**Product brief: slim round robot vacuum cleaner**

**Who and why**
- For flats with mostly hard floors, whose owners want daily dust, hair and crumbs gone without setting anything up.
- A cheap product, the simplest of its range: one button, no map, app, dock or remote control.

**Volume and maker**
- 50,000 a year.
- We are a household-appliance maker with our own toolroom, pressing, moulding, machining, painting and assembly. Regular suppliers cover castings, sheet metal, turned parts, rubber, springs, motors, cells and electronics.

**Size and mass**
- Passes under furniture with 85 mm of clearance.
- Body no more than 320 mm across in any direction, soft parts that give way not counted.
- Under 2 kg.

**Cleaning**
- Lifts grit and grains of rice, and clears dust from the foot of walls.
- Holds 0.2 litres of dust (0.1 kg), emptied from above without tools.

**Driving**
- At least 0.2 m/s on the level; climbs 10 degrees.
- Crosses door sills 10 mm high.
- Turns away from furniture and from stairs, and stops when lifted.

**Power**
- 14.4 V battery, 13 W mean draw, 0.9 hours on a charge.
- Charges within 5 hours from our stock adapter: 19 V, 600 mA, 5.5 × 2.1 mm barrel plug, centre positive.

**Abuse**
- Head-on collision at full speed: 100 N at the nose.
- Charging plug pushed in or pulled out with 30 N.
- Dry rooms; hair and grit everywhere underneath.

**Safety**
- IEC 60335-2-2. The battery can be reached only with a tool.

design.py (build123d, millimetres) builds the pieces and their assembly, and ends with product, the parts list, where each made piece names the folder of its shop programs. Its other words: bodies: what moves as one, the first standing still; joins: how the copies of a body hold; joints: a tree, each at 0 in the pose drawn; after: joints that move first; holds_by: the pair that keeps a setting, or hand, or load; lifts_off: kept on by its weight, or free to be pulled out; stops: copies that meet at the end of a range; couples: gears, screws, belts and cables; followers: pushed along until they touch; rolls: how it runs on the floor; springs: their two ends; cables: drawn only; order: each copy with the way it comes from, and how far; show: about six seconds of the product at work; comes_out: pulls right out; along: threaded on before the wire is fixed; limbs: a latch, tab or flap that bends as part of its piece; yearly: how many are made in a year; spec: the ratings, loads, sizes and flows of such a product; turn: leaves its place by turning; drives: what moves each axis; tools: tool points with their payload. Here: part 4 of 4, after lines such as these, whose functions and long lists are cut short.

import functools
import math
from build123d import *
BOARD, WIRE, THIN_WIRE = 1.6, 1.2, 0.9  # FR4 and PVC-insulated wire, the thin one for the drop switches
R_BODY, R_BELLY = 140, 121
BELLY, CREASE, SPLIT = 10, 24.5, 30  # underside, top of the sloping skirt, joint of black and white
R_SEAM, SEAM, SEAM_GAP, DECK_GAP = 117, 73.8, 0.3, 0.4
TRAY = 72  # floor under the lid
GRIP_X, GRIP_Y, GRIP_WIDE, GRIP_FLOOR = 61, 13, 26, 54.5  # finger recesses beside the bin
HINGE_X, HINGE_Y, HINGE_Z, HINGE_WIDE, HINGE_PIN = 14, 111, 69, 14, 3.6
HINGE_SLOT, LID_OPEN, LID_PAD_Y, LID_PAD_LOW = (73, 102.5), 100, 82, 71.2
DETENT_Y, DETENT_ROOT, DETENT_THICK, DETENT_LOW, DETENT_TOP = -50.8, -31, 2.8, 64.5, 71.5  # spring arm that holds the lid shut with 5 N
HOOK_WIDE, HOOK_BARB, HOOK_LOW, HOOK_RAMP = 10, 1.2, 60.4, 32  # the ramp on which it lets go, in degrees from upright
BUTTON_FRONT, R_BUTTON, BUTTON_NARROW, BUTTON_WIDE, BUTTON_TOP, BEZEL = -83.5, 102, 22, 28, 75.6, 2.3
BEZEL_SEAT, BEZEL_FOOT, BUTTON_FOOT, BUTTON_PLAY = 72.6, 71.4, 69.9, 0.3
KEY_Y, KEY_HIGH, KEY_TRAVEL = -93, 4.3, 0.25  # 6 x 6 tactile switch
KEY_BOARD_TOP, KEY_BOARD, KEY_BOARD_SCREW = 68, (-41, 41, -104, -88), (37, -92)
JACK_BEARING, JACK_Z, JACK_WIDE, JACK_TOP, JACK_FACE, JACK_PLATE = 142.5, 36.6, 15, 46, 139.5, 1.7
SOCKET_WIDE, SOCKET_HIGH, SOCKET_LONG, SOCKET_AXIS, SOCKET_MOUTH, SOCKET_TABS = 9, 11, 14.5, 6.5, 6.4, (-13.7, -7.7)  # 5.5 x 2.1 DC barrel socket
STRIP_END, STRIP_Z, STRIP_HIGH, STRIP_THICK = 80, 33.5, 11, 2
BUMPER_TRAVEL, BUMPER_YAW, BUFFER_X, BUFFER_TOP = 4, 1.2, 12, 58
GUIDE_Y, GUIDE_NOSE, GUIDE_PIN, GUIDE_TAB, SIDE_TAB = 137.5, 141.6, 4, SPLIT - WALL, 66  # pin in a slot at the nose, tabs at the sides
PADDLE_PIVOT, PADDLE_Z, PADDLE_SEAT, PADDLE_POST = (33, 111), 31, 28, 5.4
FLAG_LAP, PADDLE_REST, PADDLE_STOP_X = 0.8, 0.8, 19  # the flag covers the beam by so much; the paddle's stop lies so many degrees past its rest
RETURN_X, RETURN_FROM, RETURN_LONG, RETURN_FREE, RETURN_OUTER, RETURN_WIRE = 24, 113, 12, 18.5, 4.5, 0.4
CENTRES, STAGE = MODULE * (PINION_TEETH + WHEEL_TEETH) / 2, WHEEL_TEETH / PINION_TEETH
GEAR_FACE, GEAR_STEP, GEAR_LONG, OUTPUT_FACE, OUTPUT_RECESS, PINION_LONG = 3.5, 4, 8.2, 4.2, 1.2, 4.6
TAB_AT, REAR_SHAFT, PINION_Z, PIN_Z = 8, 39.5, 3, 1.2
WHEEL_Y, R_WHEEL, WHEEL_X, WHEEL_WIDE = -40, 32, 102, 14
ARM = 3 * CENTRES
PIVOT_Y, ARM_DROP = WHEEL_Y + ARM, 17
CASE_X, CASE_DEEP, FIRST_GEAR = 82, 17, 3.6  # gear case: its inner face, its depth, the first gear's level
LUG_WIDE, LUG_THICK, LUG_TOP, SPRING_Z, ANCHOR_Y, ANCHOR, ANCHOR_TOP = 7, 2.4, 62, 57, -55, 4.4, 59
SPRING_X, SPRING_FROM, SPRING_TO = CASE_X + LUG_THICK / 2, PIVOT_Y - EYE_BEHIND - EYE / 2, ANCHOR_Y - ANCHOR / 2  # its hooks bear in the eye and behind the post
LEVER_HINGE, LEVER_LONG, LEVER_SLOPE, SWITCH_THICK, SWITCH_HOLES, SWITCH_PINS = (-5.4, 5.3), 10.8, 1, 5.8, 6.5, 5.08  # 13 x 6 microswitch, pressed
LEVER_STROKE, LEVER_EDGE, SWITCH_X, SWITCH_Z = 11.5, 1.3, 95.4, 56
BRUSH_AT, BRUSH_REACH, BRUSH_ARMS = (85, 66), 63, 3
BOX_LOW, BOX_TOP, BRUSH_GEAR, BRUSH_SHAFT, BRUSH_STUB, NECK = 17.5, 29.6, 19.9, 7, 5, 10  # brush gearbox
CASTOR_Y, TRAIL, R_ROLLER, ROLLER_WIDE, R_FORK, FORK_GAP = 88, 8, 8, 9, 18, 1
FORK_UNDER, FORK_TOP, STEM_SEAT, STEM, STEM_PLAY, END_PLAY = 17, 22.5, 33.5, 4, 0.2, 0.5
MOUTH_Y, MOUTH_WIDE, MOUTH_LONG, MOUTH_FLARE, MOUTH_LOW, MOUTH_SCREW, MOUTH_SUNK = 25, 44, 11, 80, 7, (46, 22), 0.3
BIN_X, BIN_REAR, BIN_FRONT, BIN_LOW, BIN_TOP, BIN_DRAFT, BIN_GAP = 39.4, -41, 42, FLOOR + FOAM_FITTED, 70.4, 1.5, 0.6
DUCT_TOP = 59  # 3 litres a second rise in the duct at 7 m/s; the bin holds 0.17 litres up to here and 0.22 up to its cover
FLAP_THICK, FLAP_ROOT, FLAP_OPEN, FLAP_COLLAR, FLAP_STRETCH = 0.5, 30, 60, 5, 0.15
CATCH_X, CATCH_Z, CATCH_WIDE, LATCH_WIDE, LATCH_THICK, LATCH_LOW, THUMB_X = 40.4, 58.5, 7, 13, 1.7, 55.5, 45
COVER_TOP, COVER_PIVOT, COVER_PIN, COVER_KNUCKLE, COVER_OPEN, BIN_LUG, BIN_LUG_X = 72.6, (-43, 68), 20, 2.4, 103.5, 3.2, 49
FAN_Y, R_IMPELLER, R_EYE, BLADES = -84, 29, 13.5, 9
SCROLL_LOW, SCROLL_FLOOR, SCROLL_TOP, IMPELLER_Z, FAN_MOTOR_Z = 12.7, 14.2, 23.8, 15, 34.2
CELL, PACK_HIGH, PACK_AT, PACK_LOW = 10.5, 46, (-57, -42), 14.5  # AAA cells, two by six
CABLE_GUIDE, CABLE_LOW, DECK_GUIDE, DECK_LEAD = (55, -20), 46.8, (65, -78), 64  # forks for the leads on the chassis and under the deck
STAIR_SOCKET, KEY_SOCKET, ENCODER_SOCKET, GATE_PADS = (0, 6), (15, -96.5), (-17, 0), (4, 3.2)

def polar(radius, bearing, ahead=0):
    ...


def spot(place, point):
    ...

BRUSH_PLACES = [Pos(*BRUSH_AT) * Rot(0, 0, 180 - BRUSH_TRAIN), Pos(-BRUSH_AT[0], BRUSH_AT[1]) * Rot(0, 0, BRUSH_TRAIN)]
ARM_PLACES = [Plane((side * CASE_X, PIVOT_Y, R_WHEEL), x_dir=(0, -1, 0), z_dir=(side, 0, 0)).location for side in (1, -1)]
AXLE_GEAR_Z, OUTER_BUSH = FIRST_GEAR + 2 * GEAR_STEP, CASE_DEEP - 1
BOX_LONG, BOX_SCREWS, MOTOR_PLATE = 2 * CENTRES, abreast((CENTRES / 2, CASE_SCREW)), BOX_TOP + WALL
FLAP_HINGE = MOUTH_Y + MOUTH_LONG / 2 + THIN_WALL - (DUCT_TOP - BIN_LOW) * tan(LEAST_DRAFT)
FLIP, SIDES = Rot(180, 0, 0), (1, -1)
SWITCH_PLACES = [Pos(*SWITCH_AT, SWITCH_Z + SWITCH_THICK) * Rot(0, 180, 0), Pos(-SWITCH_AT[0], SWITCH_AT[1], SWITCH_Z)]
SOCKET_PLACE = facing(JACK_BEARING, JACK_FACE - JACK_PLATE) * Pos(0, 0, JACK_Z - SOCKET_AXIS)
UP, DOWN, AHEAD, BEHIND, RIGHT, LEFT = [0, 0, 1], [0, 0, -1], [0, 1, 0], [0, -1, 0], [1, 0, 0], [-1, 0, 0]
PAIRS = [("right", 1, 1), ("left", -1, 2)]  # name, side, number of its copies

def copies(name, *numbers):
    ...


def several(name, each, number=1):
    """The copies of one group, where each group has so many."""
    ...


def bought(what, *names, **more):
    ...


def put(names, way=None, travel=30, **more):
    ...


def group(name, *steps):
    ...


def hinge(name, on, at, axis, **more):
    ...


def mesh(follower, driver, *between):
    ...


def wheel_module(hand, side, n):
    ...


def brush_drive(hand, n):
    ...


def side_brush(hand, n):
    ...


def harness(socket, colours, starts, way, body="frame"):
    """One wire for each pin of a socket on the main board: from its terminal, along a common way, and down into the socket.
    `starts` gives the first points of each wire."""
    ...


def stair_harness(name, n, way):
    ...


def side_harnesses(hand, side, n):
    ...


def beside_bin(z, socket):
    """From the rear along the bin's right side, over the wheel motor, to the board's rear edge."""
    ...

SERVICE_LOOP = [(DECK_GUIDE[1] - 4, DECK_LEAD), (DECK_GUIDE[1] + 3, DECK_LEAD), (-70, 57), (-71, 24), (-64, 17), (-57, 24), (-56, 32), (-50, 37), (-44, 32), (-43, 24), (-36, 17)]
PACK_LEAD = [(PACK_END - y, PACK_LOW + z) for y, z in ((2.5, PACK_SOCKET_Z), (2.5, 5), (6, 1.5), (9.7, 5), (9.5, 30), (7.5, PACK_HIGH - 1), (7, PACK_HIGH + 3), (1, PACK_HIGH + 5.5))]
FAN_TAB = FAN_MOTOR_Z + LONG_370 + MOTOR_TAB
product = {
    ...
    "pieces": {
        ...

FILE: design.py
        **bought("TAPPING 2.2x8", "Deck screw"),
        **bought("TAPPING 2.2x6.5", "Button board screw", "Lip screw", "Gear cover screw", "Anchor screw", "Brush cover screw", "Sensor screw"),
        **bought("countersunk thread-forming screw 2.6 x 8, cross recess", "Mouth screw", "Door screw", material="steel", finish="zinc steel", grams=0.35,
                 threads=[{"male": True, "d": 2.6, "pitch": -1.17, "from": [0, 0, -1.5], "to": [0, 0, -8]}]),
    },
    "bodies": {
        "frame": ["Chassis-1"],
        **{name: members for hand, _, n in PAIRS for name, members in {
            f"{hand} arm": [f"{hand.title()} gear case-1", f"Gear cover-{n}", f"Wheel motor-{n}", f"Encoder board-{n}", f"Light gate-{n}",
                            *several("Gear cover screw", 4, n), *several("Motor screw", 2, n), *several("Gear pin", 2, n), *several("Bush", 2, n)],
            f"{hand} wheel": [f"Axle-{n}", f"Axle gear-{n}", f"Wheel-{n}", f"Tyre-{n}"],
            f"{hand} second gear": [f"Compound gear-{2 * n}"],
            f"{hand} first gear": [f"Compound gear-{2 * n - 1}"],
            f"{hand} wheel rotor": [f"Wheel motor shaft-{n}", f"Pinion-{n}", f"Encoder vane-{n}"],
            f"{hand} drop switch": [f"Drop switch lever-{n}"],
            f"{hand} brush": [f"Brush gear-{n}", f"Brush hub-{n}", f"Hub screw-{n}", *several("Bristle tuft", BRUSH_ARMS, n)],
            f"{hand} brush gear": [f"Compound gear-{n + 4}"],
            f"{hand} brush rotor": [f"Brush motor shaft-{n}", f"Pinion-{n + 2}"],
            f"{hand} paddle": [f"{hand.title()} paddle-1"]}.items()},
        "fan": ["Fan motor shaft-1", "Impeller-1"],
        "castor": ["Castor fork-1", "Castor stem-1", "Castor clip-1", "Castor pin-1"],
        "castor roller": ["Castor roller-1"],
        "bumper": ["Bumper-1", "Bumper lip-1", "Bumper strip-1", *several("Lip screw", 6)],
        "lid": ["Lid-1", *several("Lid hinge", 2), *several("Hinge screw", 4)],
        "bin": ["Bin-1", "Bin cover pin-1", "Inlet flap-1", "Filter frame-1", "Fine filter-1", "Filter gasket-1", "Coarse screen-1", "Screen mesh-1"],
        "bin cover": ["Bin cover-1"],
        "button": ["Button-1"],
        "key": ["Tactile switch plunger-1"],
    },
    "joins": [
        *(join for hand, _, n in PAIRS for join in [
            [f"Bush-{2 * n - 1}", f"{hand.title()} gear case-1", "press"], [f"Bush-{2 * n}", f"Gear cover-{n}", "press"],
            *([pin, f"{hand.title()} gear case-1", "press"] for pin in several("Gear pin", 2, n)), [f"Brush gear pin-{n}", f"Brush gear case-{n}", "press"],
            [f"Pinion-{n}", f"Wheel motor shaft-{n}", "press"], [f"Pinion-{n + 2}", f"Brush motor shaft-{n}", "press"], [f"Encoder vane-{n}", f"Wheel motor shaft-{n}", "press"],
            [f"Axle gear-{n}", f"Axle-{n}", "press"], [f"Wheel-{n}", f"Axle-{n}", "press"],
            [f"Tyre-{n}", f"Wheel-{n}", "press"],  # it is stretched over the rim and its keys
            [f"Encoder board-{n}", f"Wheel motor-{n}", "solder"], [f"Light gate-{n}", f"Encoder board-{n}", "solder"], [f"Light gate-{n + 2}", "Main board-1", "solder"],
            *([bristles, f"Brush hub-{n}", "overmould"] for bristles in several("Bristle tuft", BRUSH_ARMS, n))]),
        *([f"Stair sensor-{n}", f"Stair sensor board-{n}", "solder"] for n in (1, 2, 3)),
        ["Tactile switch-1", "Button board-1", "solder"], ["Impeller-1", "Fan motor shaft-1", "press"], ["Castor stem-1", "Castor fork-1", "press"], ["Castor pin-1", "Castor fork-1", "snap"],
        ["Castor clip-1", "Castor stem-1", "snap"], ["Bin cover pin-1", "Bin-1", "press"], ["Inlet flap-1", "Bin-1", "press"], ["Fine filter-1", "Filter frame-1", "glue"], ["Screen mesh-1", "Coarse screen-1", "overmould"],
        ["Cable tie-1", "Chassis-1", "tie"], ["Cable tie-2", "Deck-1", "tie"], *([pane, "Chassis-1", "glue"] for pane in several("Sensor pane", 6)),
        ["Bezel-1", "Deck-1", "weld"],  # ultrasonic; the ridge that melts is not drawn
        # Strip, gaskets and pad are self-adhesive; the foam is drawn at its free thickness
        ["Bumper strip-1", "Bumper-1", "glue"], ["Filter gasket-1", "Filter frame-1", "glue"], ["Inlet gasket-1", "Chassis-1", "glue"], ["Outlet gasket-1", "Fan housing-1", "glue"], ["Battery pad-1", "Battery door-1", "glue"],
    ],
    "joints": [
        *(joint for hand, side, n in PAIRS for joint in [
            hinge(f"{hand} arm", "frame", (side * (CASE_X + CASE_DEEP / 2), PIVOT_Y, R_WHEEL), RIGHT, range=[0, ARM_DROP], lifted=True),
            *(hinge(f"{hand} {name}", f"{hand} arm", spot(ARM_PLACES[n - 1], (x, 0, z)), RIGHT)
              for name, x, z in (("wheel", ARM, OUTER_BUSH), ("second gear", 2 * CENTRES, AXLE_GEAR_Z), ("first gear", CENTRES, FIRST_GEAR + GEAR_STEP), ("wheel rotor", 0, 0))),
            hinge(f"{hand} drop switch", "frame", spot(SWITCH_PLACES[n - 1], (*LEVER_HINGE, SWITCH_THICK / 2)), [0, 0, side], range=[0, LEVER_STROKE + 0.5]),
            *(hinge(f"{hand} {name}", "frame", spot(BRUSH_PLACES[n - 1], (x, 0, z)), [0, 0, side]) for name, x, z in (("brush", 0, BOX_LOW), ("brush gear", CENTRES, BRUSH_GEAR), ("brush rotor", BOX_LONG, MOTOR_PLATE))),
            hinge(f"{hand} paddle", "frame", (side * PADDLE_PIVOT[0], PADDLE_PIVOT[1], PADDLE_Z), [0, 0, -side], range=[-PADDLE_REST, 14])]),
        hinge("fan", "frame", (0, FAN_Y, FAN_MOTOR_Z), DOWN),
        hinge("castor", "frame", (0, CASTOR_Y, FORK_TOP), UP),
        hinge("castor roller", "castor", (0, CASTOR_Y - TRAIL, R_ROLLER), RIGHT),
        # The bumper's pin slides and turns in the chassis's slot; the paddles' springs return and centre it.
        {"name": "bumper", "type": "turn-slide", "on": "frame", "moves": "bumper", "at": [0, GUIDE_Y, SPLIT], "axis": BEHIND, "about": UP,
         "range": {"slide": [0, BUMPER_TRAVEL], "turn": [-BUMPER_YAW, BUMPER_YAW]}},
        hinge("lid", "frame", (0, HINGE_Y, HINGE_Z), LEFT, range=[0, LID_OPEN], holds_by=["Lid-1", "Deck-1"]),
        # The bin lifts out when the lid is open; the shut lid holds it down.
        {"name": "bin", "type": "slide", "on": "frame", "moves": "bin", "at": [0, 0, BIN_LOW], "axis": UP, "range": [0, 70], "comes_out": True, "lifts_off": True, "after": {"lid": LID_OPEN}},
        hinge("bin cover", "bin", (COVER_PIVOT[0], GRIP_Y, COVER_PIVOT[1]), BEHIND, range=[0, COVER_OPEN], holds_by=["Bin cover-1", "Bin-1"], after={"lid": LID_OPEN, "bin": 70}),
        {"name": "button", "type": "slide", "on": "frame", "moves": "button", "at": [0, KEY_Y, BUTTON_TOP], "axis": DOWN, "range": [-BUTTON_PLAY, KEY_TRAVEL], "holds_by": "hand"},
        {"name": "key", "type": "slide", "on": "frame", "moves": "key", "at": [0, KEY_Y, KEY_BOARD_TOP + KEY_HIGH], "axis": DOWN, "range": [0, KEY_TRAVEL]},
    ],
    "limbs": [{"name": "detent", "of": "Deck-1", "box": [[DETENT_ROOT + 0.5, DETENT_Y - DETENT_THICK - 0.5, DETENT_LOW - 0.5], [HOOK_WIDE / 2 + 0.5, DETENT_Y + 0.5, TRAY]],
               "at": [DETENT_ROOT, DETENT_Y - DETENT_THICK / 2, DETENT_LOW], "axis": DOWN, "range": [0, 3]},
              {"name": "bin latch", "of": "Bin cover-1", "box": [[BIN_X, GRIP_Y - LATCH_WIDE / 2 - 0.5, LATCH_LOW - 0.5], [THUMB_X + 0.5, GRIP_Y + LATCH_WIDE / 2 + 0.5, BIN_TOP - 0.2]],
               "at": [BIN_X + LATCH_THICK / 2, GRIP_Y, BIN_TOP], "axis": BEHIND, "range": [0, 6]},
              {"name": "flap", "of": "Inlet flap-1", "box": [[-MOUTH_WIDE / 2 - 2, MOUTH_Y - MOUTH_LONG, DUCT_TOP - 0.1], [MOUTH_WIDE / 2 + 2, FLAP_HINGE - 0.3, DUCT_TOP + 1]],
               "at": [0, FLAP_HINGE - 0.3, DUCT_TOP + FLAP_THICK / 2], "axis": LEFT, "range": [0, FLAP_OPEN]}],
    "stops": [
        *({"joint": f"{hand} arm", "at": angle, "between": [f"{hand.title()} gear case-1", f"{hand.title()} wheel cover-1"]} for hand, _, _ in PAIRS for angle in (0, ARM_DROP)),
        {"joint": "bumper.slide", "at": 0, "between": ["Bumper lip-1", "Chassis-1"]}, {"joint": "bumper.slide", "at": BUMPER_TRAVEL, "between": ["Bumper-1", "Chassis-1"]},  # its yaw ends on the side buffers
        *({"joint": f"{hand} paddle", "at": -PADDLE_REST, "between": [f"{hand.title()} paddle-1", "Chassis-1"]} for hand, _, _ in PAIRS),
        {"joint": "lid", "at": 0, "between": ["Lid-1", "Deck-1"]}, {"joint": "lid", "at": LID_OPEN, "between": ["Lid hinge-1", "Deck-1"]},
        *({"joint": "bin cover", "at": angle, "between": ["Bin cover-1", "Bin-1"]} for angle in (0, COVER_OPEN)),
    ],
    "couples": [couple for hand, _, n in PAIRS for couple in [
        mesh(f"{hand} second gear", f"{hand} wheel", f"Compound gear-{2 * n}", f"Axle gear-{n}"),
        mesh(f"{hand} first gear", f"{hand} second gear", f"Compound gear-{2 * n - 1}", f"Compound gear-{2 * n}"),
        mesh(f"{hand} wheel rotor", f"{hand} first gear", f"Pinion-{n}", f"Compound gear-{2 * n - 1}"),
        mesh(f"{hand} brush gear", f"{hand} brush", f"Compound gear-{n + 4}", f"Brush gear-{n}"),
        mesh(f"{hand} brush rotor", f"{hand} brush gear", f"Pinion-{n + 2}", f"Compound gear-{n + 4}")]],
    "followers": [
        *({"joint": f"{hand} paddle", "between": [f"{hand.title()} paddle-1", "Bumper-1"], "toward": -1} for hand, _, _ in PAIRS),
        *({"joint": f"{hand} drop switch", "between": [f"Drop switch lever-{n}", f"{hand.title()} gear case-1"], "toward": -1} for hand, _, n in PAIRS),
        {"joint": "detent", "between": ["Deck-1", "Lid-1"], "toward": -1},
        {"joint": "bin latch", "between": ["Bin cover-1", "Bin-1"], "toward": -1},
        {"joint": "key", "between": ["Tactile switch plunger-1", "Button-1"], "toward": -1},
    ],
    "springs": [spring for hand, side, n in PAIRS for spring in [
        {"copy": f"Wheel spring-{n}", "from": [f"{hand} arm", [side * SPRING_X, SPRING_FROM, SPRING_Z]], "to": ["frame", [side * SPRING_X, SPRING_TO, SPRING_Z]]},
        {"copy": f"Return spring-{n}", "from": [f"{hand} paddle", [side * RETURN_X, RETURN_FROM, PADDLE_Z]], "to": ["frame", [side * RETURN_X, RETURN_FROM + RETURN_LONG, PADDLE_Z]]}]],
    "rolls": {"along": AHEAD, "wheels": [["right wheel", "Tyre-1"], ["left wheel", "Tyre-2"], ["castor roller", "Castor roller-1"]]},
    "drives": [
        *({"joint": f"{hand} wheel", "by": [f"Wheel motor-{n}", f"Wheel motor shaft-{n}"], "rated": 0.11, "peak": 0.35, "speed": 450} for hand, _, n in PAIRS),  # 2.5 mN m at 4800 rpm, 64 : 1; the bridge limits the peak
        *({"joint": f"{hand} brush", "by": [f"Brush motor-{n}", f"Brush motor shaft-{n}"], "rated": 0.025, "peak": 0.12, "speed": 970} for hand, _, n in PAIRS),  # 2 mN m at 2600 rpm, 16 : 1
        {"joint": "fan", "by": ["Fan motor-1", "Fan motor shaft-1"], "rated": 0.004, "peak": 0.02, "speed": 69000},
    ],
    "tools": [{"on": "Suction mouth-1", "at": [0, MOUTH_Y, MOUTH_LOW], "payload_kg": 0.1}],  # 0.2 litres of dust
    # Rails
    #   19 V, 0.6 A     mains adapter (left out), through the charging socket and its two leads; a transistor source gives 0.25 A, which charges the pack in 4 hours
    #   14.4 V, 3 A     Ni-MH pack, through its own resettable fuse, three leads (plus, thermistor, minus) and the board's fuse
    #   5 V and 3.3 V   78M05 and AMS1117 on the main board, 0.1 A: controller, sensors, lamps and buzzer. A diode each feeds them from pack or adapter,
    #                   so a flat pack is charged, and a plugged-in robot takes nothing from its pack
    # Loads and inputs
    #   wheel motors    one DRV8870 each, limited to 0.44 A; five-core lead to the encoder board, which also returns the light gate's pulses
    #   brush motors    one low-side MOSFET each, over a common shunt: 0.18 A running, 0.49 A with one jammed, at which the robot stops and beeps; two leads each
    #   fan motor       low-side MOSFET with shunt, 0.6 A, 2.5 A at the start; two leads
    #   stair sensors   three analogue inputs; a three-core lead each. A MOSFET pulses the emitters, and only the difference between lit and dark counts as floor
    #   drop switches   two inputs, two leads each; they close at 14 mm of drop, and count as a lift after half a second. The bumper's two light gates sit under the main board
    #   button          start and stop: the controller switches all five drives off; four-core lead, with its two lamps
    # Each lead has a keyed plug in its board's socket; the wires are drawn to the pins, without the plugs
    "cables": [
        *(wire for hand, side, n in PAIRS for wire in side_harnesses(hand, side, n)),
        *stair_harness("front stair", 0, [((0, 121, 49), RIGHT), ((0, 116, 54), RIGHT)]),
        *harness("fan", ("red", "black"), [[(TAB_AT, FAN_Y, FAN_TAB - 1), (18, FAN_Y, FAN_TAB - 3)], [(-TAB_AT, FAN_Y, FAN_TAB), (0, FAN_Y, FAN_TAB + 1.2), (18, FAN_Y, FAN_TAB)]],
                 [((42, -74, 55), UP), ((CABLE_GUIDE[0], -50, CABLE_LOW + 1.8), RIGHT), *beside_bin(CABLE_LOW + 1.8, "fan")]),
        # Between its two ties the button's lead has a loop of 145 mm, which lies in the empty bay right of the bin; the top lifts 115 mm with it plugged in.
        *harness("button", ("white", "green", "orange", "black"), [[(KEY_SOCKET[0] + x, KEY_SOCKET[1], z) for z in (KEY_BOARD_TOP - BOARD, 56)] for x in (3, 1, -1, -3)],
                 [((36, -100, 54), BEHIND), ((58, -93, 60), BEHIND), *(((DECK_GUIDE[0], y, z), RIGHT) for y, z in SERVICE_LOOP), ((61, -30, 24), RIGHT), ((56, -29, 43), RIGHT), *beside_bin(CABLE_LOW + 3.6, "button")]),
        *harness("jack", ("red", "black"), [[spot(SOCKET_PLACE, (x, tab, -3)) for x in (0, 8)] for tab in SOCKET_TABS], [((63, -94, 31), RIGHT), ((57, -74, 44), RIGHT), ((CABLE_GUIDE[0], -50, CABLE_LOW), RIGHT), *beside_bin(CABLE_LOW, "jack")]),
        # The pack is pushed home first; its plug hangs in the pocket behind it and goes in from below, through the door's opening.
        *harness("battery", ("red", "white", "black"), [[(PACK_AT[0] + x, y, z) for y, z in PACK_LEAD] for x in (-2.5, 0, 2.5)],
                 [((-64, -50, 65), RIGHT), ((-69, -2, 64), RIGHT), ((-69, 22, 56), RIGHT), ((-65, 33, 55), RIGHT), ((-50, 40, 54), BEHIND), ((-42, 48, 55), BEHIND), ((-30, 49, 57), BEHIND)]),
    ],
    "order": [
        put("Chassis-1"),
        put(several("Sensor pane", 6), UP, 70),
        *(step for n in (1, 2, 3) for step in [group(f"stair sensor {n}", put(f"Stair sensor board-{n}"), put(f"Stair sensor-{n}", DOWN)), put(f"@stair sensor {n}", UP, 70)]),
        put(several("Sensor screw", 6), UP, 70),

        group("castor", put("Castor fork-1"), put("Castor stem-1", DOWN), group("roller", put("Castor roller-1"), put("Castor pin-1", RIGHT)), put("@roller", DOWN)),
        put("@castor", DOWN), put("Castor clip-1", LEFT, 12),
        group("mouth", put("Suction mouth-1"), put("Floor lip-1", UP)), put("@mouth", DOWN), put(several("Mouth screw", 2), DOWN), put("Inlet gasket-1", UP, 70),
        *(step for hand, side, n in PAIRS for step in [
            wheel_module(hand, side, n), put(f"@{hand} wheel module", UP, 80), put(f"{hand.title()} wheel cover-1", UP, 60),
            brush_drive(hand, n), put(f"@{hand} brush drive", UP, 70), put([f"Drop switch-{n}", f"Drop switch lever-{n}"], UP)]),
        put(several("Wheel cover screw", 6), UP, 50), put(several("Brush drive screw", 4), UP, 50),
        put(several("Wheel spring", 2), UP), put(several("Anchor washer", 2), UP), put(several("Anchor screw", 2), UP), put(several("Switch screw", 2), UP),
        put("Exhaust panel-1", BEHIND, 50), put(several("Panel screw", 2), UP, 60),
        group("fan", put("Fan housing-1"), put(["Fan motor-1", "Fan motor shaft-1"], UP, 50), put(several("Motor screw", 2, 5), DOWN), put("Impeller-1", DOWN), put("Outlet gasket-1", AHEAD)),
        put("Fan scroll-1", UP, 70), put("@fan", UP, 70), put(several("Fan screw", 3), UP, 60),
        put(["Right paddle-1", "Left paddle-1"], UP, 50), put(several("Return spring", 2), UP, 50),
        put("Charging socket-1", UP, 50), put("Jack holder-1", UP, 50),
        group("main board", put("Main board-1"), put(copies("Light gate", 3, 4), DOWN)), put("@main board", UP, 50), put(several("Main board screw", 4), UP, 50),
        group("deck", put("Deck-1"), put("Bezel-1", DOWN, 70), put("Button-1", DOWN, 70),
              group("button board", put("Button board-1"), put(["Tactile switch-1", "Tactile switch plunger-1"], UP)), put("@button board", DOWN, 70), put(several("Button board screw", 2), DOWN, 70),
              group("bin", put("Bin-1"), put("Inlet flap-1", UP),
                    group("filter", put("Filter frame-1"), put("Fine filter-1", BEHIND), put("Filter gasket-1", BEHIND), group("screen", put("Coarse screen-1"), put("Screen mesh-1", AHEAD)), put("@screen", AHEAD)),
                    put("@filter", UP, 70), put("Bin cover-1", UP), put("Bin cover pin-1", AHEAD, 50)),
              put("@bin", UP, 70), put("Lid-1", UP), put(several("Lid hinge", 2), DOWN, 70), put(several("Hinge screw", 4), DOWN, 70)),
        # The deck is hooked in with the hinges' pegs under the shell, and swung down.
        group("top", put("Top shell-1"), put("@deck", UP, 70, turn={"at": [0, R_SEAM, SEAM], "axis": LEFT, "angle": 70}), put(several("Deck screw", 7), DOWN, 70), put("Cable tie-2", in_place="tied")),
        put("Cable tie-1", in_place="tied"), put("@top", UP, 70), put(several("Shell screw", 6), DOWN, 70),
        group("bumper", put("Bumper-1"), put("Bumper strip-1", AHEAD)), put("@bumper", AHEAD, 150), put("Bumper lip-1", DOWN), put(several("Lip screw", 6), DOWN),
        put("Battery-1", DOWN, 60), group("door", put("Battery door-1"), put("Battery pad-1", UP)), put("@door", DOWN), put(several("Door screw", 2), DOWN),
        *(step for hand, _, n in PAIRS for step in [side_brush(hand, n), put(f"@{hand} brush", DOWN)]),
        put(several("Hub screw", 2), DOWN),
    ],
    "show": [
        {"move": {"button": KEY_TRAVEL}, "seconds": 0.2},
        {"move": {"button": 0}, "light": True, "seconds": 0.2},
        {"move": {"flap": FLAP_OPEN}, "seconds": 0.1},
        {"move": {"roll": 320, "right brush": 1080, "left brush": 1080, "fan": 3600}, "seconds": 2, "steady": True},
        {"move": {"bumper.slide": BUMPER_TRAVEL}, "seconds": 0.2},
        {"move": {"bumper.slide": 0, "roll": 200, "castor": 180, "right brush": 1620, "left brush": 1620, "fan": 5400}, "seconds": 1},
        {"move": {"flap": 0}, "seconds": 0.1},
        {"move": {"lid": LID_OPEN}, "seconds": 0.8, "steady": True},
        {"move": {"bin": 70}, "seconds": 0.5},
        {"move": {"bin cover": COVER_OPEN}, "seconds": 0.5, "steady": True},
        {"move": {"bin cover": 0}, "seconds": 0.4, "steady": True},
        {"move": {"bin": 0}, "seconds": 0.5},
        {"move": {"lid": 0}, "seconds": 0.6, "steady": True},
        {"move": {"right arm": ARM_DROP, "left arm": ARM_DROP}, "seconds": 0.4},
        {"move": {"right arm": 0, "left arm": 0}, "seconds": 0.4},
    ],
    "spec": {"grams": 1650, "size": [None, None, 75], "volts": 14.4, "watts": 13, "run_hours": 0.9,
             # A collision at full speed, shared by the two buffers at the nose, and the push of the charging plug
             "loads": [*({"on": "Chassis-1", "newtons": 50, "way": BEHIND, "at": [side * BUFFER_X, R_BODY + 1, STRIP_Z + STRIP_HIGH / 2]} for side in SIDES),
                       {"on": "Charging socket-1", "newtons": 30, "way": [*polar(-1, JACK_BEARING), 0], "at": [*polar(JACK_FACE - JACK_PLATE, JACK_BEARING), JACK_Z]}],
             "flows": [{"of": "air", "in": [0, MOUTH_Y, BELLY + 1], "out": [0, -125, 19], "open": {"flap": FLAP_OPEN}, "bore": 15}]},
}
